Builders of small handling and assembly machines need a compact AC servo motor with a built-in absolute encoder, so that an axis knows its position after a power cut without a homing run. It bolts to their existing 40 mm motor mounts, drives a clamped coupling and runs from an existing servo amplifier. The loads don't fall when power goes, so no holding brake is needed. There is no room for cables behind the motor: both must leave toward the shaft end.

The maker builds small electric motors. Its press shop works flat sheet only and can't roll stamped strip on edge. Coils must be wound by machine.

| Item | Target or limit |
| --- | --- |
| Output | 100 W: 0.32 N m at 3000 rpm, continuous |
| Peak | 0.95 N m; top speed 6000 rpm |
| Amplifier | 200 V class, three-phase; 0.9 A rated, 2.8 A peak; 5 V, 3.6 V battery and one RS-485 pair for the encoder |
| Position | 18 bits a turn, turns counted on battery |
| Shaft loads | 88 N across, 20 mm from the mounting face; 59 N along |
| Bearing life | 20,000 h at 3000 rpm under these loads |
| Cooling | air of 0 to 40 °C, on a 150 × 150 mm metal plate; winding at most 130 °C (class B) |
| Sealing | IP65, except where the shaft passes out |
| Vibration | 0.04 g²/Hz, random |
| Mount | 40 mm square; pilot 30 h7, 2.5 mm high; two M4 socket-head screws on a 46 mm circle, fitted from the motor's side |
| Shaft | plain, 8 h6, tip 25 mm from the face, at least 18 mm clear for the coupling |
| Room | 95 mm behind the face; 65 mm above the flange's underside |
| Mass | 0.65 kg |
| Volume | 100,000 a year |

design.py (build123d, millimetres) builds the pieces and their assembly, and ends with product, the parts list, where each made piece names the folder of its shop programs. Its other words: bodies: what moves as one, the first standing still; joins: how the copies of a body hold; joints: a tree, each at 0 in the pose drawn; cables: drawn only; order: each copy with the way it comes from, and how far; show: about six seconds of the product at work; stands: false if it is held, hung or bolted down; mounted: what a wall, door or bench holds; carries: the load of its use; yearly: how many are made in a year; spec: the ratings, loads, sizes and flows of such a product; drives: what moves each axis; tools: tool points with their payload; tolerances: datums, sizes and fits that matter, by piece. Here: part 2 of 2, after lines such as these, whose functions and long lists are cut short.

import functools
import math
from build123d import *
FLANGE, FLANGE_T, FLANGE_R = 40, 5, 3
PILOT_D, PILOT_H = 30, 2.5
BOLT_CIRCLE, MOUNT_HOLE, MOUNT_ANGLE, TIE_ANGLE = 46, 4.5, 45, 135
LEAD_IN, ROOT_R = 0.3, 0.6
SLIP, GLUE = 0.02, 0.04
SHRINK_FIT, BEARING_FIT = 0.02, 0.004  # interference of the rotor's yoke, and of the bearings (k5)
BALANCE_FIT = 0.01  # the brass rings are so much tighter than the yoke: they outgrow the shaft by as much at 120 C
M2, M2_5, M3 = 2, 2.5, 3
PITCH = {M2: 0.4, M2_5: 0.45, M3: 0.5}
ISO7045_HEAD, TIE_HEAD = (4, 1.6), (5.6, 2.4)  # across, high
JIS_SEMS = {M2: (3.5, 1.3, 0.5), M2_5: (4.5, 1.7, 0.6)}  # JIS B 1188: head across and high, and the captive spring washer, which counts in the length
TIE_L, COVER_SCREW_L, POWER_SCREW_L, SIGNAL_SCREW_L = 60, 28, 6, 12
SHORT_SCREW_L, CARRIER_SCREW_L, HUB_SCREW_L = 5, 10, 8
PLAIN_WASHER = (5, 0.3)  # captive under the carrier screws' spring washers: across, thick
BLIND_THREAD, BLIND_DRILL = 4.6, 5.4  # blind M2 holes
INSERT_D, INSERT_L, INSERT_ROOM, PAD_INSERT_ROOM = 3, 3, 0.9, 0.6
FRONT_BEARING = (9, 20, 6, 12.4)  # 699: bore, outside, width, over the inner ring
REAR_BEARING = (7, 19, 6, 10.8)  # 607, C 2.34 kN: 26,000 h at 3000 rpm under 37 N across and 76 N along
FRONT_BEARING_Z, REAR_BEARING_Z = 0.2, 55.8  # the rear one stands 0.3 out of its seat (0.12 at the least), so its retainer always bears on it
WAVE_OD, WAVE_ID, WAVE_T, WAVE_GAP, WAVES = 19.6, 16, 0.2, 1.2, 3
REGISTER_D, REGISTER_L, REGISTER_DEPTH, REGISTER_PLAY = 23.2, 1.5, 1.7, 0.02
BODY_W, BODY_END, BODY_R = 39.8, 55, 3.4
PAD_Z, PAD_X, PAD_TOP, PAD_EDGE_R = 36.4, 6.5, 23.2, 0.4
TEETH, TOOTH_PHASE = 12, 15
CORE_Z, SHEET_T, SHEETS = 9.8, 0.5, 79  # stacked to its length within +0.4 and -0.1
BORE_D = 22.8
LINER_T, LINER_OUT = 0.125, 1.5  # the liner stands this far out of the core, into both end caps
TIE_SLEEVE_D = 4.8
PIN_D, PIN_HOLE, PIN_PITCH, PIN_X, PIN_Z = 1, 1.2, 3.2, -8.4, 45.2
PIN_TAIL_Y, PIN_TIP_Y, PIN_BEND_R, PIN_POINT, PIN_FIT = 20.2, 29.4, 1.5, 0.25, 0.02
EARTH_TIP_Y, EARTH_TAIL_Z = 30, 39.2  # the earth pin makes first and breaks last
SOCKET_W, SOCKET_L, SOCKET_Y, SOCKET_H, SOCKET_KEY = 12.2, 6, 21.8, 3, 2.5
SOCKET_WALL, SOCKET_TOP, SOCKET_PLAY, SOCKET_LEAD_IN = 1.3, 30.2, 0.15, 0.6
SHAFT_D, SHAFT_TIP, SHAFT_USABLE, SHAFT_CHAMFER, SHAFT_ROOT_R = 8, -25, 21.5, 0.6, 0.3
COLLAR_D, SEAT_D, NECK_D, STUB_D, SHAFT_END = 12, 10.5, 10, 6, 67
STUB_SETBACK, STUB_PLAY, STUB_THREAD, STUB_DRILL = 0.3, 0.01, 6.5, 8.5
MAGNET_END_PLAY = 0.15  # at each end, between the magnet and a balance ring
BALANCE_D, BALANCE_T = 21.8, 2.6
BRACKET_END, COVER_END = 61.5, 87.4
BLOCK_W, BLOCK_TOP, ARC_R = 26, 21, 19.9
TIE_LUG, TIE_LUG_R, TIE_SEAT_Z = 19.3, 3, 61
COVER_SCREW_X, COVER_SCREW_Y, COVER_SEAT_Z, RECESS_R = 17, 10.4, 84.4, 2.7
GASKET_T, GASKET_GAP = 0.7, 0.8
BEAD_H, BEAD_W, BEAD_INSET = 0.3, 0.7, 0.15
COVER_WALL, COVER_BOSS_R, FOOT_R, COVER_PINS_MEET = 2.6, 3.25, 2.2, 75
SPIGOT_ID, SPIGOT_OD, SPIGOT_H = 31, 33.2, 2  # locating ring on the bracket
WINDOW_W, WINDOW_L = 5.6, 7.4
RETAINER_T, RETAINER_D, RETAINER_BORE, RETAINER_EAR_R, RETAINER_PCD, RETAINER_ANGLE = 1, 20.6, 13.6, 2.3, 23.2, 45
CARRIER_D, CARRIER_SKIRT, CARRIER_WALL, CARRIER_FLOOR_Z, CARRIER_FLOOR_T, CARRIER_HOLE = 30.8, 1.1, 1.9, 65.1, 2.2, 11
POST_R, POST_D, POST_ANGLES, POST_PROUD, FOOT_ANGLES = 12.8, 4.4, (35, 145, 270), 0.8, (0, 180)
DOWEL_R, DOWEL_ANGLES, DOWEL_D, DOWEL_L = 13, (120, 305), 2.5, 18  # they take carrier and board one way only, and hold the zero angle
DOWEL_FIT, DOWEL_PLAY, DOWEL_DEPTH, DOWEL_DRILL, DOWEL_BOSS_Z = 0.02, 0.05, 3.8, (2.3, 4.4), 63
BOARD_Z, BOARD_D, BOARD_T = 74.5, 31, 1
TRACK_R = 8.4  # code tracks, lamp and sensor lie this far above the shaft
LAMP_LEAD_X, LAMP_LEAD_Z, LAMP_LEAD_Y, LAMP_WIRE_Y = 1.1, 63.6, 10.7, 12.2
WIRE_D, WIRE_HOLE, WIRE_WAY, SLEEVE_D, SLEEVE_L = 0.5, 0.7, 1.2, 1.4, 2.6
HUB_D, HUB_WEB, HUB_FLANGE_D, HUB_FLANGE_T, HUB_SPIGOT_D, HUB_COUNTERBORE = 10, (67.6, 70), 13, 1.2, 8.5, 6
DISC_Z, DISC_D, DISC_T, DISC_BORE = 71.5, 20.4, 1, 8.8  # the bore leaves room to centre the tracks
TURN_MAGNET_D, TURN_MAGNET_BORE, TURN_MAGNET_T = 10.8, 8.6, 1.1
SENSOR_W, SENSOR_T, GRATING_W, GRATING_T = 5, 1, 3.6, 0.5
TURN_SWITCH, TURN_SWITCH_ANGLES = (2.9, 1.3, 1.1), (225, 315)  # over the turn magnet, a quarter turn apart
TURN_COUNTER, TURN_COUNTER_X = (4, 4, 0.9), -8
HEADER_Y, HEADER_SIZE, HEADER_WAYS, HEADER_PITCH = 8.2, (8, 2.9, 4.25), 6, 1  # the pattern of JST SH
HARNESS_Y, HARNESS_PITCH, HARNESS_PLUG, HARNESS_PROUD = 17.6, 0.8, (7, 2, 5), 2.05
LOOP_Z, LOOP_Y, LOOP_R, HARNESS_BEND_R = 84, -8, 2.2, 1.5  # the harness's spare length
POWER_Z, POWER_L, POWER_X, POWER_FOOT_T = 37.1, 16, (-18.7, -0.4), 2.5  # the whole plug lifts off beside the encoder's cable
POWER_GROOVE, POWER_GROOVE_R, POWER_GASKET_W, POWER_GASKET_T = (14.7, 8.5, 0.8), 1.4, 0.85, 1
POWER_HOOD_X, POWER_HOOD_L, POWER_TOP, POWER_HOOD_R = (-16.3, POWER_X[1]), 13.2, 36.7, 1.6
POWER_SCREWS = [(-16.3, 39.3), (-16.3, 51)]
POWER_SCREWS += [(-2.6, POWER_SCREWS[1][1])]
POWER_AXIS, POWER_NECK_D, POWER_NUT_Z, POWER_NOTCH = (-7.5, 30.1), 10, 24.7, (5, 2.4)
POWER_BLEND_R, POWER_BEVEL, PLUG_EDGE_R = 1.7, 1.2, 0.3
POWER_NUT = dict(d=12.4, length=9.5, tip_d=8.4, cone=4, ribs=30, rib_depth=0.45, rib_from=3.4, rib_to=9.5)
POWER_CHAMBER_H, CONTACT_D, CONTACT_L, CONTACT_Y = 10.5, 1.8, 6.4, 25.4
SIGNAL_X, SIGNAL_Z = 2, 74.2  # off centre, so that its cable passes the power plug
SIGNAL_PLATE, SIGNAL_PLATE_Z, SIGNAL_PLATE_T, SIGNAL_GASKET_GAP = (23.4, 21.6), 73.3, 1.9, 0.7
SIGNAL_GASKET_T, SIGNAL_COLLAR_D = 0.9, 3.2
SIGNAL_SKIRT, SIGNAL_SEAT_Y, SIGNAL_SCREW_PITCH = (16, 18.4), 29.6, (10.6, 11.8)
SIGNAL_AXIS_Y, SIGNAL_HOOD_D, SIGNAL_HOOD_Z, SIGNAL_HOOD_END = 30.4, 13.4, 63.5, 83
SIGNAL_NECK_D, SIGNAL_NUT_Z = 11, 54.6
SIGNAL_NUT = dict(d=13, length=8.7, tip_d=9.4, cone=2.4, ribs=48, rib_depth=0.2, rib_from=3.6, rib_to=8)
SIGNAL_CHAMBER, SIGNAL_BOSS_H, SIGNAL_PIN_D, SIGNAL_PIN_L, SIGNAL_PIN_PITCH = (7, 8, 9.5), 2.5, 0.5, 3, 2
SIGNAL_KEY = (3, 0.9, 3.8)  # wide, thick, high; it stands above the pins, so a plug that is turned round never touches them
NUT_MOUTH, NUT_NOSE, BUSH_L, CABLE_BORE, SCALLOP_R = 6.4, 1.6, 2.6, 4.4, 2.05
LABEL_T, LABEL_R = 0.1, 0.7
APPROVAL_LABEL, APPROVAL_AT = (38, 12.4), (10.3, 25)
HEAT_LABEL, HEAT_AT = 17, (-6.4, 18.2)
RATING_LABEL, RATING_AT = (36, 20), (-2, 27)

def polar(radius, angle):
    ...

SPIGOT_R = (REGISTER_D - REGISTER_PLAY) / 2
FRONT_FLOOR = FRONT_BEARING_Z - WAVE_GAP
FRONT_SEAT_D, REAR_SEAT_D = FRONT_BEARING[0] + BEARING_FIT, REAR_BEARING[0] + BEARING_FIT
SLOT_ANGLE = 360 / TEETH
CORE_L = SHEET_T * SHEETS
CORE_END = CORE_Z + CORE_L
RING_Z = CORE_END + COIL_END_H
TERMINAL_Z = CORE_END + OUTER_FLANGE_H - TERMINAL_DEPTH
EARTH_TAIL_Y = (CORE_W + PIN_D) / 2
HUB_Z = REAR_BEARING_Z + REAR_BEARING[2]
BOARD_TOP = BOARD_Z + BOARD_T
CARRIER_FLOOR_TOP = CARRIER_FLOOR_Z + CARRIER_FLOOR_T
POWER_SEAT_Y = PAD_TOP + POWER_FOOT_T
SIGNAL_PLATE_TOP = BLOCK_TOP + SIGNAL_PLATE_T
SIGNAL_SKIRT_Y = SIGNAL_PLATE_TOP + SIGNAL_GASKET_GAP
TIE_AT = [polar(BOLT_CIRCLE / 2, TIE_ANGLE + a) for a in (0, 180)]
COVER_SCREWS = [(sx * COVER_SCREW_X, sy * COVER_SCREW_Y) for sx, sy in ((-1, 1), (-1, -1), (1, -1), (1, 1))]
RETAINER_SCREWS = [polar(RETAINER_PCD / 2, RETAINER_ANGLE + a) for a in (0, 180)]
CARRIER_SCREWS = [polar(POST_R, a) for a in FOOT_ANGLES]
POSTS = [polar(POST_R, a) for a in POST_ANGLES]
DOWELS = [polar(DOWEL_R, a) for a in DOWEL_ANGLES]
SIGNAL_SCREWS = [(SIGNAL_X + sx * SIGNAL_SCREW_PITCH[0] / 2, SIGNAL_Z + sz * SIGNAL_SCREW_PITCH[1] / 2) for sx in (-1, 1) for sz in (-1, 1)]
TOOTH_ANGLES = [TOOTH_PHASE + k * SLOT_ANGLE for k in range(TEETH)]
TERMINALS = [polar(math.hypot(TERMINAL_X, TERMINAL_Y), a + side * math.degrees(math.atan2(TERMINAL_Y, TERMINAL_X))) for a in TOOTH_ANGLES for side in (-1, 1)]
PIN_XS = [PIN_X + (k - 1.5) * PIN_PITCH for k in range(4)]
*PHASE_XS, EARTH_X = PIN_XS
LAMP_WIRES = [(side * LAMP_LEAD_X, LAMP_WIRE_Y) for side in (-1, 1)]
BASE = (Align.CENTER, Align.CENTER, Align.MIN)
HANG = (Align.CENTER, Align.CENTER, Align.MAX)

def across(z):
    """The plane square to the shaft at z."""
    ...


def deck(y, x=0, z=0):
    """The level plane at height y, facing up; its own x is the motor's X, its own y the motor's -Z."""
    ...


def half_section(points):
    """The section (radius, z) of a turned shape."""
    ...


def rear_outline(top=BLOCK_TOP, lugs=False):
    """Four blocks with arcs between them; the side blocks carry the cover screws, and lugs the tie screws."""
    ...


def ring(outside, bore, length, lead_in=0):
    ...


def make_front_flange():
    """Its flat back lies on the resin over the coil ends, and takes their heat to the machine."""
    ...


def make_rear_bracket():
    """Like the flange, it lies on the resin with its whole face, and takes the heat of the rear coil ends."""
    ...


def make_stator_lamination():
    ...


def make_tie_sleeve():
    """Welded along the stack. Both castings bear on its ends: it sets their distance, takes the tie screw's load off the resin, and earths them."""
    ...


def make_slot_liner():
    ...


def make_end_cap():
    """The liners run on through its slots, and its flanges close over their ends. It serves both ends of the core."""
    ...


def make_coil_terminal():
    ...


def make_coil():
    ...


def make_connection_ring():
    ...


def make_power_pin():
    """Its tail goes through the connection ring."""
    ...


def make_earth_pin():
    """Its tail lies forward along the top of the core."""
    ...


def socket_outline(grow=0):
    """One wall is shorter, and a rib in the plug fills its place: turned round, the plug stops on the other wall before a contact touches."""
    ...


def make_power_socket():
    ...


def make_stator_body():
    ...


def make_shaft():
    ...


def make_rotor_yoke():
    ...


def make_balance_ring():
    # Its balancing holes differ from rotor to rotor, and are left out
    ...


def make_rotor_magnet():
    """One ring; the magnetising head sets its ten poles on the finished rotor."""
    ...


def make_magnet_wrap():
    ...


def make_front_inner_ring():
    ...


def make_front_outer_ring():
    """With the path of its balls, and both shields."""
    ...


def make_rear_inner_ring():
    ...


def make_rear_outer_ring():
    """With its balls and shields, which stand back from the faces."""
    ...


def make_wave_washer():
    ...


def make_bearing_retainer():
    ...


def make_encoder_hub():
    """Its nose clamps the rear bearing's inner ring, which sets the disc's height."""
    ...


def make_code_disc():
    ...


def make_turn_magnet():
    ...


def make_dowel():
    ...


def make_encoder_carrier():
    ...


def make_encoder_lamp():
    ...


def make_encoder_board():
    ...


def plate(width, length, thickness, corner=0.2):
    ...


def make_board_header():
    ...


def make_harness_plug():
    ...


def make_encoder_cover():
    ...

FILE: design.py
def make_cover_gasket():
    with BuildSketch() as s:
        add(rear_outline())
        # it runs inside the four screws
        for x, y in COVER_SCREWS:
            with Locations((x + math.copysign(FOOT_R, x), y + math.copysign(FOOT_R, y))):
                RectangleRounded(4 * FOOT_R + 0.2, 4 * FOOT_R + 0.2, FOOT_R + 0.1, mode=Mode.SUBTRACT)
    with BuildPart() as p:
        extrude(s.sketch, GASKET_T)
        # the bead that the cover's rim squeezes
        with BuildSketch(across(GASKET_T)):
            offset(s.sketch, -BEAD_INSET, mode=Mode.ADD)
            offset(s.sketch, -BEAD_INSET - BEAD_W, mode=Mode.SUBTRACT)
        extrude(amount=BEAD_H)
        Hole(SPIGOT_OD / 2 + 0.05)
    return p.part


# ---------------------------------------------------------------- plugs inside


def gland_nut(neck_d, d, length, tip_d, cone, ribs, rib_depth, rib_from, rib_to):
    with BuildPart() as p:
        revolve(half_section([(NUT_MOUTH / 2, 0), (tip_d / 2, 0), (d / 2, cone), (d / 2, length - LEAD_IN), (d / 2 - LEAD_IN, length), (neck_d / 2, length),
                              (neck_d / 2, NUT_NOSE + BUSH_L), (NUT_MOUTH / 2 + 0.6, NUT_NOSE), (NUT_MOUTH / 2, NUT_NOSE)]), Axis.Z)
        fillet(p.edges().filter_by(GeomType.CIRCLE).group_by(Axis.Z)[0].sort_by(SortBy.RADIUS)[-1], 0.6)
        # grip flutes
        flute_r = 0.3 * math.pi * d / ribs
        with BuildSketch(across(rib_from)):
            with PolarLocations(d / 2 + flute_r - rib_depth, ribs, 180 / ribs):
                Circle(flute_r)
        extrude(amount=rib_to - rib_from, mode=Mode.SUBTRACT)
    return p.part


def gland_bush(neck_d):
    with BuildPart() as p:
        revolve(half_section([(CABLE_BORE / 2, 0.3), (NUT_MOUTH / 2 - 0.1, 0.3), (NUT_MOUTH / 2 - 0.1, NUT_NOSE), (NUT_MOUTH / 2 + 0.6, NUT_NOSE),
                              (neck_d / 2, NUT_NOSE + BUSH_L), (CABLE_BORE / 2, NUT_NOSE + BUSH_L)]), Axis.Z)
    return p.part


def power_footprint():
    """The plug's foot on the pad, with its screw holes."""
    with BuildSketch(deck(PAD_TOP)) as s:
        with Locations((sum(POWER_X) / 2, -POWER_Z - POWER_L / 2)):
            RectangleRounded(POWER_X[1] - POWER_X[0], POWER_L, 1.6)
        with Locations([(x, -z) for x, z in POWER_SCREWS]):
            Circle(M2 / 2 + 0.1, mode=Mode.SUBTRACT)
    return s.sketch


def make_power_plug_housing():
    x0, x1 = POWER_HOOD_X
    neck_z = POWER_NUT_Z + NUT_NOSE + BUSH_L
    with BuildPart() as foot:
        extrude(power_footprint(), POWER_FOOT_T)
        fillet(foot.faces().sort_by(Axis.Y)[-1].outer_wire().edges(), PLUG_EDGE_R)
    with BuildPart() as blend:
        # from the neck into the hood
        with BuildSketch(Plane.XZ):
            Rectangle(POWER_NECK_D / 2 + POWER_BLEND_R, POWER_BLEND_R, align=(Align.MIN, Align.MAX))
            with Locations((POWER_NECK_D / 2 + POWER_BLEND_R, -POWER_BLEND_R)):
                Circle(POWER_BLEND_R, mode=Mode.SUBTRACT)
        revolve(axis=Axis.Z)
    with BuildPart() as p:
        with Locations((x0, PAD_TOP, POWER_Z)):
            Box(x1 - x0, POWER_TOP - PAD_TOP, POWER_HOOD_L, align=Align.MIN)
        fillet(p.edges() - p.faces().sort_by(Axis.Y)[0].edges() - p.faces().sort_by(Axis.Z)[0].edges(), POWER_HOOD_R)
        with Locations((*POWER_AXIS, POWER_Z)):
            add(blend.part)
        split(bisect_by=Plane((0, POWER_TOP, POWER_Z + POWER_BEVEL), z_dir=(0, -1, 1)))
        # scallops for the screws, and the notch over the neck
        with Locations([deck(PAD_TOP, x, z) for x, z in POWER_SCREWS]):
            Cylinder(SCALLOP_R, POWER_TOP, align=BASE, mode=Mode.SUBTRACT)
        with Locations((POWER_AXIS[0], POWER_AXIS[1] + POWER_NECK_D / 2 - 0.4, POWER_Z + POWER_NOTCH[1])):
            Box(POWER_NOTCH[0], POWER_NECK_D, POWER_HOOD_L, align=(Align.CENTER, Align.MIN, Align.MAX), mode=Mode.SUBTRACT)
        add(foot.part)
        with Locations((*POWER_AXIS, neck_z)):
            Cylinder(POWER_NECK_D / 2, POWER_Z + POWER_NOTCH[1] - neck_z, align=BASE)
            Cylinder(NUT_MOUTH / 2, PIN_Z - neck_z, align=BASE, mode=Mode.SUBTRACT)
        # chamber for the socket, and round it the gasket's groove; the foot itself stands on the pad
        extrude(deck(PAD_TOP, PIN_X, PIN_Z) * socket_outline(SOCKET_PLAY), POWER_CHAMBER_H, mode=Mode.SUBTRACT)
        with BuildSketch(deck(PAD_TOP, PIN_X, PIN_Z)):
            RectangleRounded(*POWER_GROOVE[:2], POWER_GROOVE_R)
        extrude(amount=POWER_GROOVE[2], mode=Mode.SUBTRACT)
    return p.part


def make_power_plug_insert():
    """A tongue that goes between the socket's walls, under a cap that fills the chamber."""
    with BuildPart() as p:
        Box(SOCKET_W + 2 * SOCKET_PLAY, SOCKET_L - 2 * (SOCKET_WALL + SOCKET_PLAY), CONTACT_L, align=BASE)
        chamfer(p.faces().sort_by(Axis.Z)[0].edges().filter_by(Axis.X), LEAD_IN)
        extrude(across(CONTACT_L) * socket_outline(SOCKET_PLAY), -1)
        with GridLocations(PIN_PITCH, 0, len(PIN_XS), 1):
            Hole(CONTACT_D / 2)
    return p.part


def make_power_plug_gasket():
    with BuildPart() as p:
        with BuildSketch():
            for inset, mode in ((SOCKET_PLAY, Mode.ADD), (SOCKET_PLAY + POWER_GASKET_W, Mode.SUBTRACT)):
                RectangleRounded(POWER_GROOVE[0] - 2 * inset, POWER_GROOVE[1] - 2 * inset, POWER_GROOVE_R - inset, mode=mode)
        extrude(amount=POWER_GASKET_T)
    return p.part


def signal_flange(y, size, middle, corner, window, hole):
    """A rounded plate at height y under the encoder plug, with a window and the four screw holes."""
    with BuildSketch(deck(y)) as s:
        with Locations((middle[0], -middle[1])):
            RectangleRounded(*size, corner)
        with Locations((SIGNAL_X, -SIGNAL_Z)):
            Rectangle(*window, mode=Mode.SUBTRACT)
        with Locations([(x, -z) for x, z in SIGNAL_SCREWS]):
            Circle(hole / 2, mode=Mode.SUBTRACT)
    return s.sketch


def make_encoder_plug_housing():
    r, neck_z = SIGNAL_HOOD_D / 2, SIGNAL_NUT_Z + NUT_NOSE + BUSH_L
    with BuildPart() as skirt:
        with BuildSketch(deck(SIGNAL_SKIRT_Y, SIGNAL_X, SIGNAL_Z)):
            RectangleRounded(*SIGNAL_SKIRT, 2.8)
        extrude(amount=SIGNAL_SEAT_Y - SIGNAL_SKIRT_Y)
        fillet(skirt.faces().sort_by(Axis.Y)[-1].edges(), 0.7)
    with BuildPart() as p:
        with Locations((SIGNAL_X, SIGNAL_AXIS_Y, SIGNAL_HOOD_Z)):
            Cylinder(r, SIGNAL_HOOD_END - SIGNAL_HOOD_Z, align=BASE, rotation=(0, 0, -90))
        fillet(p.faces().sort_by(Axis.Z)[-1].edges(), r - 0.7)
        fillet(p.faces().sort_by(Axis.Z)[0].edges(), 0.5)
        with Locations((SIGNAL_X, SIGNAL_AXIS_Y, neck_z)):
            Cylinder(SIGNAL_NECK_D / 2, SIGNAL_HOOD_Z - neck_z, align=BASE)
        add(skirt.part)
        # collars that stand on the socket and limit the gasket's squeeze
        with Locations([deck(SIGNAL_PLATE_TOP, x, z) for x, z in SIGNAL_SCREWS]):
            Cylinder(SIGNAL_COLLAR_D / 2, SIGNAL_GASKET_GAP, align=BASE)
        with Locations([deck(SIGNAL_SEAT_Y, x, z) for x, z in SIGNAL_SCREWS]):
            Cylinder(SCALLOP_R, SIGNAL_HOOD_D, align=BASE, mode=Mode.SUBTRACT)
            Hole(M2 / 2 + 0.1)
        with Locations((SIGNAL_X, SIGNAL_AXIS_Y, neck_z)):
            Cylinder(CABLE_BORE / 2 + 0.2, SIGNAL_Z - neck_z, align=BASE, mode=Mode.SUBTRACT)
        with Locations(deck(SIGNAL_SKIRT_Y, SIGNAL_X, SIGNAL_Z)):
            Box(*SIGNAL_CHAMBER, align=BASE, mode=Mode.SUBTRACT)
        chamfer(p.edges(Select.LAST).group_by(Axis.Y)[0], LEAD_IN)
    return p.part


def signal_key(grow=0):
    """The key at the rear edge of the socket's boss, and with some play its way in the plug."""
    with BuildSketch() as s:
        with Locations((0, SOCKET_PLAY - SIGNAL_CHAMBER[1] / 2 + SIGNAL_KEY[1] / 2)):
            Rectangle(SIGNAL_KEY[0] + 2 * grow, SIGNAL_KEY[1] + 2 * grow)
    return s.sketch


def make_encoder_plug_insert():
    with BuildPart() as p:
        Box(*SIGNAL_CHAMBER[:2], SIGNAL_PIN_L + 1, align=BASE)
        extrude(signal_key(SOCKET_PLAY), SIGNAL_PIN_L + 1, mode=Mode.SUBTRACT)
        with GridLocations(SIGNAL_PIN_PITCH, SIGNAL_PIN_PITCH, 3, 3):
            Hole(SIGNAL_PIN_D / 2)
    return p.part


def make_encoder_plug_gasket():
    with BuildPart() as p:
        under = SIGNAL_PLATE_TOP - (SIGNAL_GASKET_T - SIGNAL_GASKET_GAP) / 2
        extrude(signal_flange(under, [v + 1 for v in SIGNAL_SKIRT], (SIGNAL_X, SIGNAL_Z), 3.3, SIGNAL_CHAMBER[:2], SIGNAL_COLLAR_D + 0.3), SIGNAL_GASKET_T)
    return p.part


def make_encoder_socket():
    neck = (WINDOW_W - 0.3, WINDOW_L - 0.3)
    with BuildPart() as p:
        extrude(signal_flange(BLOCK_TOP, SIGNAL_PLATE, (0, SIGNAL_PLATE_Z), 2, (1, 1), M2 + 0.2), SIGNAL_PLATE_T)
        fillet(p.faces().sort_by(Axis.Y)[-1].outer_wire().edges(), PLUG_EDGE_R)
        with BuildSketch(deck(SIGNAL_PLATE_TOP, SIGNAL_X, SIGNAL_Z)):
            RectangleRounded(*neck, 0.6)
        extrude(amount=HARNESS_Y - 0.7 - SIGNAL_PLATE_TOP)
        with Locations(deck(SIGNAL_PLATE_TOP, SIGNAL_X, SIGNAL_Z)):
            Box(SIGNAL_CHAMBER[0] - 2 * SOCKET_PLAY, SIGNAL_CHAMBER[1] - 2 * SOCKET_PLAY, SIGNAL_BOSS_H, align=BASE)
            with GridLocations(SIGNAL_PIN_PITCH, SIGNAL_PIN_PITCH, 3, 3):
                Cylinder(SIGNAL_PIN_D / 2, SIGNAL_BOSS_H + SIGNAL_PIN_L, align=BASE)
        extrude(deck(SIGNAL_PLATE_TOP, SIGNAL_X, SIGNAL_Z) * signal_key(), SIGNAL_BOSS_H + SIGNAL_KEY[2])
        chamfer(p.faces().sort_by(Axis.Y)[-1].edges().filter_by(Axis.Z), LEAD_IN)
    return p.part


# ---------------------------------------------------------------- screws and labels


def pan_screw(d, length, head_d, head_h, spring=0, plain=(0, 0)):
    """Cross-recessed, with or without a captive spring washer and a plain one under it."""
    washer = spring + plain[1]
    top, shank, tip = washer + head_h, length - washer, (0.38 * d, 0.12 * d)
    with BuildPart() as p:
        with BuildSketch(Plane.XZ):
            with BuildLine():
                under = [(0.47 * head_d, 0), (0.47 * head_d, washer), (head_d / 2, washer)] if washer else [(head_d / 2, 0)]
                side = Polyline((0.28 * head_d, top), (0, top), (0, -shank), (tip[0], -shank), (d / 2, tip[1] - shank), (d / 2, 0), *under, (head_d / 2, washer + 0.45 * head_h))
                RadiusArc(side @ 0, side @ 1, 0.9 * head_h)
            make_face()
        revolve(axis=Axis.Z)
        if plain[0]:
            Cylinder(plain[0] / 2, plain[1], align=BASE)
        for plane in (Plane.XZ, Plane.YZ):
            with BuildSketch(plane):
                Polygon((-0.27 * head_d, top), (-0.07 * head_d, top - 0.7 * head_h), (0.07 * head_d, top - 0.7 * head_h), (0.27 * head_d, top), align=None)
            extrude(amount=0.06 * head_d, both=True, mode=Mode.SUBTRACT)
    return p.part


def make_hub_screw():
    with BuildPart() as p:
        Cylinder(5.5 / 2, M3, align=BASE)
        Cylinder(M3 / 2, HUB_SCREW_L, align=HANG)
        with BuildSketch(across(M3)):
            RegularPolygon(2.5 / 2, 6, major_radius=False)
        extrude(amount=-1.65, mode=Mode.SUBTRACT)
    return p.part


def make_insert():
    with BuildPart() as p:
        Cylinder(INSERT_D / 2, INSERT_L, align=HANG)
        Hole(M2 / 2)
    return p.part


def make_approval_label():
    return plate(*APPROVAL_LABEL, LABEL_T, LABEL_R)


def make_rating_label():
    return plate(*RATING_LABEL, LABEL_T, LABEL_R)


def make_heat_label():
    with BuildPart() as p:
        with BuildSketch() as s:
            RegularPolygon(HEAT_LABEL / math.sqrt(3), 3, rotation=90)
            fillet(s.vertices(), LABEL_R)
        extrude(amount=LABEL_T)
    return p.part


# ---------------------------------------------------------------- assembly

# The motor lies on its underside with the shaft toward -x.
MOTOR = Plane((0, 0, FLANGE / 2), x_dir=(0, 1, 0), z_dir=(1, 0, 0)).location
FRONT, REAR, UP, DOWN = [-1, 0, 0], [1, 0, 0], [0, 0, 1], [0, 0, -1]


def at(x=0, y=0, z=0, turn=0, flip=False):
    """A place in the motor's frame, turned about the shaft's direction and, if flipped, facing forward."""
    return MOTOR * Pos(x, y, z) * Rot(0, 0, turn) * Rot(180 * flip, 0, 0)


def on_top(y, x, z):
    return MOTOR * deck(y, x, z).location


def on_side(side, y, z):
    """A place on the stator body's side, facing out."""
    return MOTOR * Plane((side * BODY_W / 2, y, z), x_dir=(0, 0, -side), z_dir=(side, 0, 0)).location


def point(x, y, z):
    return [z, x, y + FLANGE / 2]


def way(x, y, z):
    return [z, x, y]


if __name__ == "__main__":
    lamination, liner, cap, coil = make_stator_lamination(), make_slot_liner(), make_end_cap(), make_coil()
    tie_sleeve, terminal, pin, balance_ring, dowel = make_tie_sleeve(), make_coil_terminal(), make_power_pin(), make_balance_ring(), make_dowel()
    insert, contact, sleeve = make_insert(), ring(CONTACT_D, PIN_D, CONTACT_L), ring(SLEEVE_D, WIRE_HOLE, SLEEVE_L)
    turn_switch = plate(*TURN_SWITCH)
    tie_screw = pan_screw(M3, TIE_L, *TIE_HEAD)
    short_screw, carrier_screw = pan_screw(M2, SHORT_SCREW_L, *ISO7045_HEAD), pan_screw(M2, CARRIER_SCREW_L, *JIS_SEMS[M2], PLAIN_WASHER)
    cover_screw = pan_screw(M2_5, COVER_SCREW_L, *JIS_SEMS[M2_5])
    power_screw, signal_screw = pan_screw(M2, POWER_SCREW_L, *JIS_SEMS[M2]), pan_screw(M2, SIGNAL_SCREW_L, *JIS_SEMS[M2])
    assembly = Compound(children=[
        at() * make_front_flange(),  # Front flange-1
        at() * make_stator_body(),  # Stator body-1
        *[at(z=CORE_Z + k * SHEET_T) * lamination for k in range(SHEETS)],  # Stator lamination
        *[at(x, y, FLANGE_T) * tie_sleeve for x, y in TIE_AT],  # Tie sleeve
        *[at(z=CORE_Z - LINER_OUT, turn=a + SLOT_ANGLE / 2) * liner for a in TOOTH_ANGLES],  # Slot liner
        at(z=CORE_Z, turn=2 * TOOTH_PHASE, flip=True) * cap,  # End cap-1
        at(z=CORE_END) * cap,  # End cap-2
        *[at(x, y, TERMINAL_Z) * terminal for x, y in TERMINALS],  # Coil terminal
        *[at(z=CORE_Z + CORE_L / 2, turn=a) * coil for a in TOOTH_ANGLES],  # Coil
        at(z=RING_Z) * make_connection_ring(),  # Connection ring-1
        on_top(SOCKET_Y, PIN_X, PIN_Z) * make_power_socket(),  # Power socket-1
        *[at(x, PIN_TAIL_Y, PIN_Z) * pin for x in PHASE_XS],  # Power pin
        at(EARTH_X, EARTH_TAIL_Y, PIN_Z) * make_earth_pin(),  # Earth pin-1
        *[on_top(PAD_TOP, x, z) * insert for x, z in POWER_SCREWS],  # Pad insert
        at() * make_rear_bracket(),  # Rear bracket-1
        *[at(x, y, BRACKET_END - DOWEL_DEPTH) * dowel for x, y in DOWELS],  # Encoder dowel
        *[at(x, y, TIE_SEAT_Z) * tie_screw for x, y in TIE_AT],  # Tie screw, thread lock
        at() * make_shaft(),  # Shaft-1
        at(z=CORE_Z) * make_rotor_yoke(),  # Rotor yoke-1
        at(z=CORE_Z + MAGNET_END_PLAY) * make_rotor_magnet(),  # Rotor magnet-1
        at(z=CORE_Z + MAGNET_END_PLAY) * make_magnet_wrap(),  # Magnet wrap-1
        *[at(z=z) * balance_ring for z in (CORE_Z - BALANCE_T, CORE_END)],  # Balance ring

        at(z=FRONT_BEARING_Z) * make_front_inner_ring(),  # Front bearing inner ring-1
        at(z=FRONT_BEARING_Z) * make_front_outer_ring(),  # Front bearing outer ring-1
        at(z=REAR_BEARING_Z) * make_rear_inner_ring(),  # Rear bearing inner ring-1
        at(z=REAR_BEARING_Z) * make_rear_outer_ring(),  # Rear bearing outer ring-1
        at(z=FRONT_FLOOR) * make_wave_washer(),  # Wave washer-1
        at(z=HUB_Z, turn=RETAINER_ANGLE) * make_bearing_retainer(),  # Bearing retainer-1
        *[at(x, y, HUB_Z + RETAINER_T) * short_screw for x, y in RETAINER_SCREWS],  # Retainer screw, thread lock
        at() * make_encoder_carrier(),  # Encoder carrier-1
        *[at(x, y, CARRIER_FLOOR_TOP) * carrier_screw for x, y in CARRIER_SCREWS],  # Carrier screw, thread lock
        at(0, TRACK_R, CARRIER_FLOOR_Z) * make_encoder_lamp(),  # Encoder LED-1
        *[at(x, y, CARRIER_FLOOR_Z) * sleeve for x, y in LAMP_WIRES],  # Wire sleeve
        at() * make_encoder_hub(),  # Encoder hub-1
        at(z=HUB_WEB[1]) * make_hub_screw(),  # Hub screw, thread lock-1
        at(z=DISC_Z) * make_code_disc(),  # Code disc-1
        at(z=DISC_Z + DISC_T) * make_turn_magnet(),  # Turn magnet-1
        at(z=BOARD_Z) * make_encoder_board(),  # Encoder board-1
        at(0, TRACK_R, BOARD_Z - SENSOR_T) * plate(SENSOR_W, SENSOR_W, SENSOR_T),  # Optical sensor-1
        at(0, TRACK_R, BOARD_Z - SENSOR_T - GRATING_T) * plate(GRATING_W, GRATING_W, GRATING_T),  # Grating-1
        *[at(*polar((TURN_MAGNET_D + TURN_MAGNET_BORE) / 4, a), BOARD_TOP, a) * turn_switch for a in TURN_SWITCH_ANGLES],  # Turn switch
        at(TURN_COUNTER_X, 0, BOARD_TOP) * plate(*TURN_COUNTER),  # Turn counter-1
        at(0, HEADER_Y, BOARD_TOP) * make_board_header(),  # Board header-1
        at(0, HEADER_Y, BOARD_TOP + HEADER_SIZE[2] + HARNESS_PROUD - HARNESS_PLUG[2]) * make_harness_plug(),  # Harness plug-1
        *[at(x, y, BOARD_TOP) * short_screw for x, y in POSTS],  # Board screw, thread lock
        at(z=BRACKET_END) * make_cover_gasket(),  # Cover gasket-1
        at() * make_encoder_cover(),  # Encoder cover-1
        *[on_top(BLOCK_TOP, x, z) * insert for x, z in SIGNAL_SCREWS],  # Cover insert
        *[at(x, y, COVER_SEAT_Z) * cover_screw for x, y in COVER_SCREWS],  # Cover screw
        at() * make_encoder_socket(),  # Encoder socket-1
        at() * make_encoder_plug_gasket(),  # Encoder plug gasket-1
        at() * make_encoder_plug_housing(),  # Encoder plug housing-1
        on_top(SIGNAL_PLATE_TOP + SIGNAL_BOSS_H + 0.2, SIGNAL_X, SIGNAL_Z) * make_encoder_plug_insert(),  # Encoder plug insert-1
        at(SIGNAL_X, SIGNAL_AXIS_Y, SIGNAL_NUT_Z) * gland_bush(SIGNAL_NECK_D),  # Encoder plug bush-1
        at(SIGNAL_X, SIGNAL_AXIS_Y, SIGNAL_NUT_Z) * gland_nut(SIGNAL_NECK_D, **SIGNAL_NUT),  # Encoder plug nut-1
        *[on_top(SIGNAL_SEAT_Y, x, z) * signal_screw for x, z in SIGNAL_SCREWS],  # Encoder plug screw
        on_top(PAD_TOP - (POWER_GASKET_T - POWER_GROOVE[2]) / 2, PIN_X, PIN_Z) * make_power_plug_gasket(),  # Power plug gasket-1
        at() * make_power_plug_housing(),  # Power plug housing-1
        on_top(CONTACT_Y, PIN_X, PIN_Z) * make_power_plug_insert(),  # Power plug insert-1
        *[on_top(CONTACT_Y, x, PIN_Z) * contact for x in PIN_XS],  # Power plug contact
        at(*POWER_AXIS, POWER_NUT_Z) * gland_bush(POWER_NECK_D),  # Power plug bush-1
        at(*POWER_AXIS, POWER_NUT_Z) * gland_nut(POWER_NECK_D, **POWER_NUT),  # Power plug nut-1
        *[on_top(POWER_SEAT_Y, x, z) * power_screw for x, z in POWER_SCREWS],  # Power plug screw
        on_side(-1, *APPROVAL_AT) * make_approval_label(),  # Approval label-1
        on_side(-1, *HEAT_AT) * make_heat_label(),  # Heat label-1
        on_side(1, *RATING_AT) * make_rating_label(),  # Rating label-1
    ])


def copies(name, count, first=1):
    return [f"{name}-{k}" for k in range(first, first + count)]


def made(folder, material, finish, **more):
    return {"folder": folder, "material": material, "finish": finish, **more}


def bought(name, material, finish, grams=None, **more):
    return {"bought": name, "material": material, "finish": finish, **({"grams": grams} if grams else {}), **more}


def thread(male, d, start, end, pitch=None):
    return {"male": male, "d": d, "pitch": pitch or PITCH[d], "from": list(start), "to": list(end)}


def jis_screw(name, d, shank, finish="nickel"):
    return bought(name, "bolt steel 23MnB4", finish, threads=[thread(True, d, (0, 0, 0), (0, 0, -shank))])


def sems(d, length, finish="nickel", plain=0):
    return jis_screw(f"JIS B 1188 pan head screw M{d}x{length} with captive spring washer" + " and plain washer" * bool(plain), d, length - JIS_SEMS[d][2] - plain, finish)


def gland_threads(axis, nut_z, neck_d, nut):
    """The threads of a plug's neck and of its nut."""
    start = NUT_NOSE + BUSH_L
    return [thread(True, neck_d, (*axis, nut_z + start), (*axis, nut_z + nut["length"]), 1)], [thread(False, neck_d, (0, 0, start), (0, 0, nut["length"]), 1)]


def step(names, side=None, travel=20, **more):
    return {"put": [names] if isinstance(names, str) else names, **({"from": side, "travel": travel} if side else {}), **more}


def wire(d, colour, *through):
    return {"d": d, "finish": colour + " plastic", "through": [["frame", point(*p), way(*w)] for p, w in through]}


def harness_wire(k, colour):
    """From the socket's neck along the cover's end, back in a loop, and down into the plug; the loop lets the cover lie aside while it is plugged in."""
    start, end = (x + (k - (HEADER_WAYS - 1) / 2) * pitch for x, pitch in ((SIGNAL_X, HARNESS_PITCH), (0, HEADER_PITCH)))
    top, back = BOARD_TOP + HEADER_SIZE[2] + HARNESS_PROUD, LOOP_Z - 2 * LOOP_R
    return wire(WIRE_D, colour, ((start, HARNESS_Y, SIGNAL_Z + WINDOW_L / 2 - 0.15), (0, 0, 1)), ((start, HARNESS_Y, LOOP_Z - LOOP_R), (0, 0, 1)),
                ((start, HARNESS_Y - LOOP_R, LOOP_Z), (0, -1, 0)), ((end, LOOP_Y, LOOP_Z), (0, -1, 0)), ((end, LOOP_Y - LOOP_R, LOOP_Z - LOOP_R), (0, 0, -1)),
                ((end, LOOP_Y, back), (0, 1, 0)), ((end, LOOP_Y / 2, back), (0, 1, 0)),
                ((end, HEADER_Y - HARNESS_BEND_R, top + HARNESS_BEND_R), (0, 1, 0)), ((end, HEADER_Y, top), (0, 0, -1)))


def lamp_wire(x, colour):
    return wire(WIRE_D, colour, ((x, LAMP_LEAD_Y, LAMP_LEAD_Z), (0, 1, 0)), ((x, LAMP_WIRE_Y, LAMP_LEAD_Z + LAMP_WIRE_Y - LAMP_LEAD_Y), (0, 0, 1)), ((x, LAMP_WIRE_Y, BOARD_Z), (0, 0, 1)))


POWER_PLUG = "right-angle power plug for 40 mm servo motors, keyed, 3 poles and earth, 250 V 3 A, IP65 (JN4 type)"
SIGNAL_PLUG = "right-angle encoder plug for 40 mm servo motors, keyed, 9 poles, IP65"
FRONT_BALLS = "deep-groove ball bearing 699-ZZ, 9 x 20 x 6"
POWER_NECK, POWER_GLAND = gland_threads(POWER_AXIS, POWER_NUT_Z, POWER_NECK_D, POWER_NUT)
SIGNAL_NECK, SIGNAL_GLAND = gland_threads((SIGNAL_X, SIGNAL_AXIS_Y), SIGNAL_NUT_Z, SIGNAL_NECK_D, SIGNAL_NUT)
LAMINATIONS, COILS, COIL_TERMINALS = copies("Stator lamination", SHEETS), copies("Coil", TEETH), copies("Coil terminal", len(TERMINALS))
PINS, TIE_SLEEVES, CAPS = copies("Power pin", len(PHASE_XS)), copies("Tie sleeve", len(TIE_AT)), copies("End cap", 2)
EARTHED_SHEETS = [sheet for k, sheet in enumerate(LAMINATIONS) if EARTH_TAIL_Z + PIN_POINT < CORE_Z + k * SHEET_T < PIN_Z - PIN_BEND_R - SHEET_T / 2]
LINERS, PAD_INSERTS, COVER_INSERTS = copies("Slot liner", TEETH), copies("Pad insert", len(POWER_SCREWS)), copies("Cover insert", len(SIGNAL_SCREWS))
SLEEVES, ENCODER_DOWELS, BALANCE_RINGS = copies("Wire sleeve", len(LAMP_WIRES)), copies("Encoder dowel", len(DOWELS)), copies("Balance ring", 2)
TURN_CHIPS = [*copies("Turn switch", len(TURN_SWITCH_ANGLES)), "Turn counter-1"]

product = {
    "name": "AC servo motor, 40 mm flange, 100 W, with absolute encoder",
    "yearly": 100000,
    "pieces": {
        "Front flange": made("front_flange", "aluminium A380", "aluminium", threads=[thread(False, M3, (x, y, 0), (x, y, FLANGE_T)) for x, y in TIE_AT]),
        "Stator body": made("stator_body", "BMC", "#323834 plastic"),  # a low-pressure, mineral-filled grade for motors, of 0.9 W/m K or more: all the winding's heat passes through it
        "Stator lamination": made("stator_lamination", "electrical steel M400-50A", "steel"),
        "Tie sleeve": made("tie_sleeve", "mild steel S235", "steel"),
        "Slot liner": made("slot_liner", "PET", "#e8e4d0 plastic", flexible=True),
        "End cap": made("end_cap", "PBT-GF30 V0", "#ece6d2 plastic"),
        "Coil terminal": bought("terminal pin for coil formers, 0.6 x 3.4, pointed, tinned", "phosphor bronze", "tin"),
        "Coil": bought("enamelled copper winding wire 0.25 mm, grade 2, class F, 64 turns", "copper", "copper", 2.9),
        "Connection ring": made("connection_ring", "FR4", "green"),
        "Power socket": made("power_socket", "PBT-GF30 V0", "black plastic"),
        "Power pin": made("power_pin", "brass C260", "gold"),
        "Earth pin": made("earth_pin", "brass C260", "gold"),
        "Pad insert": {"bought": f"INSERT M2x{INSERT_L}"},
        "Rear bracket": made("rear_bracket", "aluminium A380", "black paint", threads=[
            *[thread(False, M2_5, (x, y, BRACKET_END), (x, y, BODY_END)) for x, y in COVER_SCREWS],
            *[thread(False, M2, (x, y, BRACKET_END), (x, y, BRACKET_END - BLIND_THREAD)) for x, y in RETAINER_SCREWS + CARRIER_SCREWS]]),
        "Encoder dowel": {"bought": f"ISO2338 {DOWEL_D}x{DOWEL_L}", "material": "stainless steel 303"},
        "Tie screw, thread lock": jis_screw(f"JIS B 1111 pan head screw M3x{TIE_L}", M3, TIE_L),
        "Shaft": made("shaft", "steel C45", "steel", threads=[thread(False, M3, (0, 0, SHAFT_END), (0, 0, SHAFT_END - STUB_THREAD))]),
        "Rotor yoke": made("rotor_yoke", "free-cutting steel 11SMnPb30", "steel"),
        "Rotor magnet": bought("sintered NdFeB ring magnet N42SH, radially oriented, 10 poles, 21.8 x 16.88 x 39.2 (+-0.1, bore +0.05/0), nickel-plated", "NdFeB", "nickel", 43.9),
        "Magnet wrap": bought("glass banding tape with epoxy, 0.15 mm", "glass fibre and epoxy", "#c9b56a plastic", 0.8),  # bought on the roll, wound on and cured
        "Balance ring": made("balance_ring", "brass C360", "brass"),
        "Front bearing inner ring": bought(FRONT_BALLS, "bearing steel 100Cr6", "steel", 2.3),
        "Front bearing outer ring": bought(FRONT_BALLS, "bearing steel 100Cr6", "steel", 5.5),
        "Rear bearing inner ring": {"bought": "BEARING 607"},
        "Rear bearing outer ring": {"bought": "BEARING 607"},
        "Wave washer": bought("wave washer for bearing preload, 19.6 x 16 x 0.2, free height 2.0, 17 N at 1.2", "spring steel", "blackened steel", 0.2, flexible=True),
        "Bearing retainer": made("bearing_retainer", "stainless spring steel 301", "stainless steel"),
        "Retainer screw, thread lock": {"bought": f"ISO7045 M2x{SHORT_SCREW_L}"},
        "Encoder carrier": made("encoder_carrier", "PPS-GF40", "black plastic", threads=[thread(False, M2, (x, y, BOARD_Z), (x, y, BOARD_Z - BLIND_THREAD)) for x, y in POSTS]),
        "Carrier screw, thread lock": sems(M2, CARRIER_SCREW_L, plain=PLAIN_WASHER[1]),
        "Encoder LED": bought("infrared LED 850 nm with collimating lens, 1.5 V 20 mA, rated to 125 C", "glass", "clear", 0.1),
        "Wire sleeve": bought("silicone insulating sleeve 0.7 x 1.4, as a bush", "silicone", "white rubber"),
        "Encoder hub": made("encoder_hub", "stainless steel 303", "stainless steel"),  # it keeps the shaft's heat from the disc, and grows less than aluminium under the glass
        "Hub screw, thread lock": {"bought": f"ISO4762 M3x{HUB_SCREW_L}"},
        "Code disc": bought("encoder code disc, chrome on glass, 20.4 x 8.8 x 1, absolute, for 18 bits", "glass", "clear", 0.7),
        "Turn magnet": bought("bonded NdFeB ring magnet 10.8 x 8.6 x 1.1, two poles", "NdFeB", "dark grey plastic", 0.2),
        "Encoder board": made("encoder_board", "FR4", "green"),
        "Optical sensor": bought("optical encoder sensor chip, photodiode array with 18-bit interpolator, 3.3 V 15 mA, rated to 110 C", "epoxy", "black plastic", 0.1),
        "Grating": bought("encoder reticle, chrome on glass, 3.6 x 3.6 x 0.5", "glass", "clear", 0.02),
        "Turn switch": bought("magnetic latch switch, TMR, low-power, SOT-23, rated to 125 C", "epoxy", "black plastic", 0.01),
        "Turn counter": bought("low-power microcontroller, QFN 4 x 4, rated to 125 C", "epoxy", "black plastic", 0.04),
        "Board header": bought("connector header of the JST SH pattern, 6 poles, 50 V 1 A, rated to 105 C", "PA6", "#e9dfc4 plastic", 0.1),
        "Harness plug": bought("connector plug of the JST SH pattern, 6 poles, 50 V 1 A, rated to 105 C", "PBT-GF30", "white plastic", 0.1),
        "Board screw, thread lock": {"bought": f"ISO7045 M2x{SHORT_SCREW_L}"},
        "Cover gasket": made("cover_gasket", "rubber HNBR", "black rubber"),
        "Encoder cover": made("encoder_cover", "PBT-GF30", "#2f3531 plastic"),
        "Cover insert": {"bought": f"INSERT M2x{INSERT_L}"},
        "Cover screw": sems(M2_5, COVER_SCREW_L),
        "Encoder socket": bought("flanged encoder socket, keyed, 9 poles, 50 V 1 A, IP65", "PBT-GF30", "#2f3531 plastic", 2),
        "Encoder plug gasket": bought("gasket of the encoder plug, 0.9 mm", "rubber NBR", "#262a28 rubber"),
        "Encoder plug housing": bought(SIGNAL_PLUG, "PBT-GF30", "#23282a plastic", threads=SIGNAL_NECK),
        "Encoder plug insert": bought(SIGNAL_PLUG, "PBT-GF30", "black plastic"),
        "Encoder plug bush": bought(SIGNAL_PLUG, "rubber NBR", "black rubber"),
        "Encoder plug nut": bought(SIGNAL_PLUG, "PBT-GF30", "#23282a plastic", threads=SIGNAL_GLAND),
        "Encoder plug screw": sems(M2, SIGNAL_SCREW_L),
        "Power plug gasket": bought("gasket of the power plug, 1 mm", "rubber HNBR", "black rubber"),
        "Power plug housing": bought(POWER_PLUG, "PBT-GF30 V0", "#161c24 plastic", threads=POWER_NECK),
        "Power plug insert": bought(POWER_PLUG, "PBT-GF30 V0", "black plastic"),
        "Power plug contact": bought(POWER_PLUG, "phosphor bronze", "gold"),
        "Power plug bush": bought(POWER_PLUG, "rubber NBR", "black rubber"),
        "Power plug nut": bought(POWER_PLUG, "PBT-GF30 V0", "#1b1e22 plastic", threads=POWER_GLAND),
        "Power plug screw": sems(M2, POWER_SCREW_L, "blackened steel"),
        "Approval label": made("approval_label", "PET", "#c9c9cb plastic"),
        "Heat label": made("heat_label", "PET", "#f5a623 plastic"),
        "Rating label": made("rating_label", "PET", "#c9c9cb plastic"),
    },
    "bodies": {
        "frame": ["Front flange-1", "Stator body-1", "Rear bracket-1"],
        "rotor": ["Shaft-1", "Rotor yoke-1", "Rotor magnet-1", "Magnet wrap-1", *BALANCE_RINGS, "Front bearing inner ring-1", "Rear bearing inner ring-1",
                  "Encoder hub-1", "Hub screw, thread lock-1", "Code disc-1", "Turn magnet-1"],
    },
    "joins": [
        *[[sheet, sleeve, "weld"] for sleeve in TIE_SLEEVES for sheet in LAMINATIONS],  # laser seams along the pressed stack, outside the flux
        *[[cap, sheet, "press"] for cap, sheet in zip(CAPS, (LAMINATIONS[0], LAMINATIONS[-1]))],
        *[[terminal, CAPS[1], "press"] for terminal in COIL_TERMINALS],
        *[[coil, cap, "tie"] for cap in CAPS for coil in COILS],
        *[[COILS[k // 2], terminal, "solder"] for k, terminal in enumerate(COIL_TERMINALS)],
        *[[part, "Connection ring-1", "solder"] for part in COIL_TERMINALS + PINS],
        *[["Earth pin-1", sheet, "solder"] for sheet in EARTHED_SHEETS],  # hard-soldered between electrodes, with silver solder
        *[[pin, "Power socket-1", "press"] for pin in (*PINS, "Earth pin-1")],
        *[["Stator body-1", part, "overmould"] for part in (*LAMINATIONS, *TIE_SLEEVES, *CAPS, *LINERS, *COILS, *COIL_TERMINALS, "Connection ring-1", "Power socket-1", *PINS, "Earth pin-1", *PAD_INSERTS)],
        *[["Stator body-1", casting, "glue"] for casting in ("Front flange-1", "Rear bracket-1")],  # a film of liquid gasket on the resin, which only seals; the sleeves' ends stay bare
        ["Rotor yoke-1", "Shaft-1", "press"],  # warmed to 350 C first, which opens it by 0.04
        *[[part, "Shaft-1", "press"] for part in BALANCE_RINGS],  # the front one is warmed to 250 C for its long way
        *[[f"{end} bearing inner ring-1", "Shaft-1", "press"] for end in ("Front", "Rear")],
        # Elastic, addition-curing silicone, set in the oven at 130 C with the wrap: the yoke is then at its largest, so a hot rotor doesn't stretch the brittle magnet.
        *[[part, "Rotor yoke-1", "glue"] for part in ("Rotor magnet-1", *BALANCE_RINGS)],
        ["Magnet wrap-1", "Rotor magnet-1", "glue"],
        *[[dowel, "Rear bracket-1", "press"] for dowel in ENCODER_DOWELS],
        ["Code disc-1", "Encoder hub-1", "glue"],
        ["Turn magnet-1", "Encoder hub-1", "glue"],
        ["Encoder LED-1", "Encoder carrier-1", "glue"],
        *[[sleeve, "Encoder carrier-1", "press"] for sleeve in SLEEVES],
        ["Optical sensor-1", "Encoder board-1", "solder"],
        *[[chip, "Encoder board-1", "solder"] for chip in TURN_CHIPS],
        ["Board header-1", "Encoder board-1", "solder"],
        ["Grating-1", "Optical sensor-1", "glue"],
        ["Harness plug-1", "Board header-1", "press"],  # a plug with a friction lock, which comes out by hand
        *[[insert, "Encoder cover-1", "press"] for insert in COVER_INSERTS],  # knurled, and melted into their holes
        ["Encoder socket-1", "Encoder cover-1", "glue"],  # sealant all round the window; the plug's screws pass through as well
        *[[label + " label-1", "Stator body-1", "glue"] for label in ("Approval", "Heat", "Rating")],
    ],
    "joints": [{"name": "shaft", "type": "hinge", "on": "frame", "moves": "rotor", "at": point(0, 0, 0), "axis": REAR}],
    # Rated for air of 40 C, on a plate of 150 x 150, with insulation of class B.
    "drives": [{"joint": "shaft", "by": ["Stator body-1", "Magnet wrap-1"], "rated": 0.32, "peak": 0.95, "speed": 36000, "brake": False}],
    "tools": [{"on": "Shaft-1", "at": point(0, 0, SHAFT_TIP + 5), "payload_kg": 9}],  # the allowed radial load of 88 N
    # Supply rails, all from the servo amplifier, which also holds the fuses, the overload trip and the stop circuit:
    #   U, V, W: 200 V class, 0.9 A rated, 2.8 A peak: power plug, pins 1 to 3, connection ring, terminals, four coils a phase, star point on the ring
    #   earth: power plug, earth pin, core, both tie sleeves, and from their ends, metal on metal under the tie screws, flange and rear bracket
    #   5 V 0.1 A, ground, 3.6 V battery (10 uA), one RS-485 pair and shield: encoder plug, socket, six wires, header on the encoder board
    #   lamp: 20 mA from the encoder board, by two wires; these and the harness are insulated with ETFE, for 150 C
    "cables": [
        *[harness_wire(k, colour) for k, colour in enumerate(("red", "black", "orange", "blue", "yellow", "grey"))],
        *[lamp_wire(x, colour) for (x, _), colour in zip(LAMP_WIRES, ("red", "black"))],
    ],
    "order": [
        step(LAMINATIONS[0]),
        *[step(sheet, REAR, 5) for sheet in LAMINATIONS[1:]],
        *[step(sleeve, way(*polar(1, TIE_ANGLE + 180 * k), 0), 5) for k, sleeve in enumerate(TIE_SLEEVES)],
        step("Earth pin-1", UP, 5),  # hard-soldered to the bare core before any plastic is near; copper jaws locate and cool its upright leg
        step(CAPS[0], FRONT, 5),
        step(LINERS, REAR, 45),
        {"group": "rear cap", "steps": [step(CAPS[1]), step(COIL_TERMINALS, REAR, 5)]},
        step("@rear cap", REAR, 5),
        *[step(COILS[k::2], in_place="wound") for k in (0, 1)],
        {"group": "power socket", "steps": [step("Power socket-1"), step(PINS, DOWN, 12)]},
        step("@power socket", UP, 12),  # pressed down over the earth pin, to a stop in the jig
        step("Connection ring-1", REAR, 5),
        step("Stator body-1", FRONT, 55),  # it is moulded round all that is there, not pushed on
        step(PAD_INSERTS, UP, 5),  # they stand on the mould's pins before the resin comes
        {"group": "rotor", "steps": [
            step("Shaft-1"), step("Balance ring-1", REAR, 61), step("Rotor yoke-1", REAR, 58), step("Rotor magnet-1", REAR, 58), step("Balance ring-2", REAR, 21),
            step("Magnet wrap-1", in_place="wound"),
            step(["Front bearing inner ring-1", "Front bearing outer ring-1"], FRONT, 33)]},
        {"group": "rear end", "steps": [
            step("Rear bracket-1"), step(["Rear bearing inner ring-1", "Rear bearing outer ring-1"], REAR, 10), step("Bearing retainer-1", REAR, 5),
            step(copies("Retainer screw, thread lock", 2), REAR, 8), step(ENCODER_DOWELS, REAR, 8)]},
        {"group": "front end", "steps": [step("Front flange-1"), step("Wave washer-1", REAR, 10)]},
        step("@rear end", REAR, 10),
        step("@rotor", FRONT, 65),  # on a guide, against the magnet's pull; a sleeve backs the rear bearing's inner ring
        step("@front end", FRONT, 35),
        step(copies("Tie screw, thread lock", 2), REAR, 65),
        {"group": "carrier", "steps": [step("Encoder carrier-1"), step(SLEEVES, REAR, 12), step("Encoder LED-1", FRONT, 10)]},
        step("@carrier", REAR, 16),
        step(copies("Carrier screw, thread lock", 2), REAR, 18),
        step("Encoder hub-1", REAR, 15),
        step("Hub screw, thread lock-1", REAR, 15),
        # The shaft turns under a camera, and the disc is pushed until its tracks run true within 0.003 (1.2 minutes of arc); then UV light sets its glue.
        step("Code disc-1", REAR, 6),
        step("Turn magnet-1", REAR, 5),
        # The grating is bonded under a camera, on a jig with the bracket's two dowels: within 0.02 of its place and 0.03 of its height.
        {"group": "board", "steps": [step("Encoder board-1"), step(["Board header-1", *TURN_CHIPS], REAR, 5), step("Optical sensor-1", FRONT, 5), step("Grating-1", FRONT, 5)]},
        step("@board", REAR, 10),  # on the dowels; the grating lies within 0.07 of the tracks, and 0.3 to 0.8 over the disc
        step(copies("Board screw, thread lock", len(POSTS)), REAR, 10),
        step("Cover gasket-1", REAR, 25),
        step("Harness plug-1", REAR, 8),  # it hangs on the socket's wires, with the cover lying aside
        {"group": "cover", "steps": [step("Encoder cover-1"), step(COVER_INSERTS, UP, 5), step("Encoder socket-1", UP, 8)]},
        step("@cover", REAR, 25),
        step(copies("Cover screw", len(COVER_SCREWS)), REAR, 33),
        step(["Approval label-1", "Heat label-1"], [0, -1, 0], 5),
        step("Rating label-1", [0, 1, 0], 5),
        step("Encoder plug gasket-1", UP, 10),
        step([f"Encoder plug {part}-1" for part in ("housing", "insert", "bush", "nut")], UP, 12),
        step(copies("Encoder plug screw", len(SIGNAL_SCREWS)), UP, 22),
        step("Power plug gasket-1", UP, 10),
        step([f"Power plug {part}-1" for part in ("housing", "insert", "bush", "nut")] + copies("Power plug contact", len(PIN_XS)), UP, 16),
        step(copies("Power plug screw", len(POWER_SCREWS)), UP, 20),
    ],
    "show": [{"move": {"shaft": 90}, "seconds": 0.7}, {"move": {"shaft": 180}, "seconds": 0.7}, {"move": {"shaft": 1260}, "seconds": 2.2, "steady": True},
             {"move": {"shaft": -180}, "seconds": 1.8}, {"move": {"shaft": 0}, "seconds": 0.8}],
    # Sleeves, seats and shoulders keep the wave washer's room between 1.0 and 1.5 (10 to 21 N), and the front balance ring 0.4 or more from the flange.
    "tolerances": {
        "Front flange": {"general": "ISO 2768-mK", "datums": [[0, FLANGE / 2 - 2, FLANGE_T], [SPIGOT_R, 0, FLANGE_T + REGISTER_L / 2]], "features": [
            {"at": [PILOT_D / 2, 0, -PILOT_H / 2], "size": "h7", "position": 0.04},
            {"at": [(FRONT_BEARING[1] + SLIP / 2) / 2, 0, FLANGE_T / 2], "size": "H6", "position": 0.02, "ra": 0.8},
            {"at": [SPIGOT_R, 0, FLANGE_T + REGISTER_L / 2], "size": "h7"},
            {"at": [WAVE_ID / 2, 0, FRONT_FLOOR], "place": 0.05}]},
        "Stator body": {"general": "ISO 2768-mK", "datums": [[0, BODY_W / 2 - 2, FLANGE_T], [BORE_D / 2, 0, CORE_Z + CORE_L / 2]], "features": [
            {"at": [REGISTER_D / 2, 0, z], "size": "H7", "position": 0.03} for z in (FLANGE_T + REGISTER_DEPTH / 2, BODY_END - REGISTER_DEPTH / 2)]},
        "Tie sleeve": {"general": "ISO 2768-mK", "datums": [[TIE_SLEEVE_D / 2 - LEAD_IN, 0, 0]], "features": [{"at": [TIE_SLEEVE_D / 2 - LEAD_IN, 0, BODY_END - FLANGE_T], "place": 0.02}]},
        "Rear bracket": {"general": "ISO 2768-mK", "datums": [[0, 1 - FLANGE / 2, BODY_END], [SPIGOT_R, 0, BODY_END - REGISTER_L / 2]], "features": [
            {"at": [SPIGOT_R, 0, BODY_END - REGISTER_L / 2], "size": "h7"},
            {"at": [REAR_BEARING[1] / 2, 0, HUB_Z - 2], "size": "H6", "position": 0.02, "ra": 0.8},
            {"at": [REAR_BEARING[1] / 2 - 0.5, 0, REAR_BEARING_Z], "place": 0.03},
            {"at": [0, POST_R, BRACKET_END], "place": 0.03},
            *[{"at": [x, y, BRACKET_END - 2], "d": DOWEL_D - DOWEL_FIT, "size": "H7", "position": 0.03} for x, y in DOWELS]]},
        "Shaft": {"general": "ISO 2768-mK", "datums": [[REAR_BEARING[0] / 2 + 0.5, 0, REAR_BEARING_Z], [REAR_SEAT_D / 2, 0, HUB_Z - 2]], "features": [
            {"at": [SHAFT_D / 2, 0, SHAFT_TIP / 2], "size": "h6", "position": 0.02, "ra": 0.8},
            {"at": [(STUB_D - STUB_PLAY) / 2, 0, SHAFT_END - 2], "size": "h5", "position": 0.01},
            *[{"at": [seat / 2, 0, z + 2], "size": "js5", "ra": 0.4} for seat, z in ((FRONT_SEAT_D, FRONT_BEARING_Z), (SEAT_D + SHRINK_FIT, CORE_Z), (REAR_SEAT_D, REAR_BEARING_Z))],
            *[{"at": [COLLAR_D / 2 - LEAD_IN, 0, z], "place": 0.05} for z in (FRONT_BEARING_Z + FRONT_BEARING[2], CORE_Z - BALANCE_T)]]},
        **{name: {"general": "ISO 2768-mK", "datums": [[bore / 2 + 1, 0, 0], [bore / 2, 0, length / 2]], "features": [
            {"at": [bore / 2, 0, length / 2], "size": "H6"}, {"at": [bore / 2 + 1, 0, length], "place": 0.05}]}
           for name, bore, length in (("Rotor yoke", SEAT_D, CORE_L), ("Balance ring", SEAT_D - BALANCE_FIT, BALANCE_T))},
        "Encoder hub": {"general": "ISO 2768-mK", "datums": [[HUB_D / 2 - 1, 0, HUB_Z], [STUB_D / 2, 0, HUB_Z + 2]], "features": [
            {"at": [STUB_D / 2, 0, HUB_Z + 2], "size": "H7"}, {"at": [HUB_SPIGOT_D / 2, 0, DISC_Z + DISC_T], "size": "h8", "position": 0.03},
            {"at": [HUB_FLANGE_D / 2 - 1, 0, DISC_Z], "place": 0.02}]},
        "Encoder carrier": {"general": "ISO 2768-mK", "datums": [[POST_R - POST_D / 3, 0, BRACKET_END]], "features": [
            *[{"at": [x + POST_D / 3, y, BOARD_Z], "place": 0.03} for x, y in POSTS],
            *[{"at": [x, y, CARRIER_FLOOR_TOP], "d": DOWEL_D + DOWEL_PLAY, "size": "H8", "position": 0.03} for x, y in DOWELS]]},
    },
    "carries": [{"on": ["Shaft-1"], "newtons": 88}],
    "stands": False,
    "mounted": ["Front flange-1"],
    "spec": {
        "size": [COVER_END - SHAFT_TIP, FLANGE, None], "grams": 530, "volts": 200, "watts": 100, "rpm": 6000, "ambient": 40, "celsius": [0, 40], "g2_per_hz": 0.04,
        "ip": 65,  # with cables in both glands, and except where the shaft passes through the flange
        "mates": [["Front flange-1", "PCD 46"]],
        "loads": [{"on": "Shaft-1", "newtons": 88, "way": DOWN, "at": point(0, 0, SHAFT_TIP + 5)}, {"on": "Shaft-1", "newtons": 59, "way": REAR, "at": point(0, 0, SHAFT_TIP)},
                  {"joint": "shaft", "newton_metres": 0.95}],
    },
}
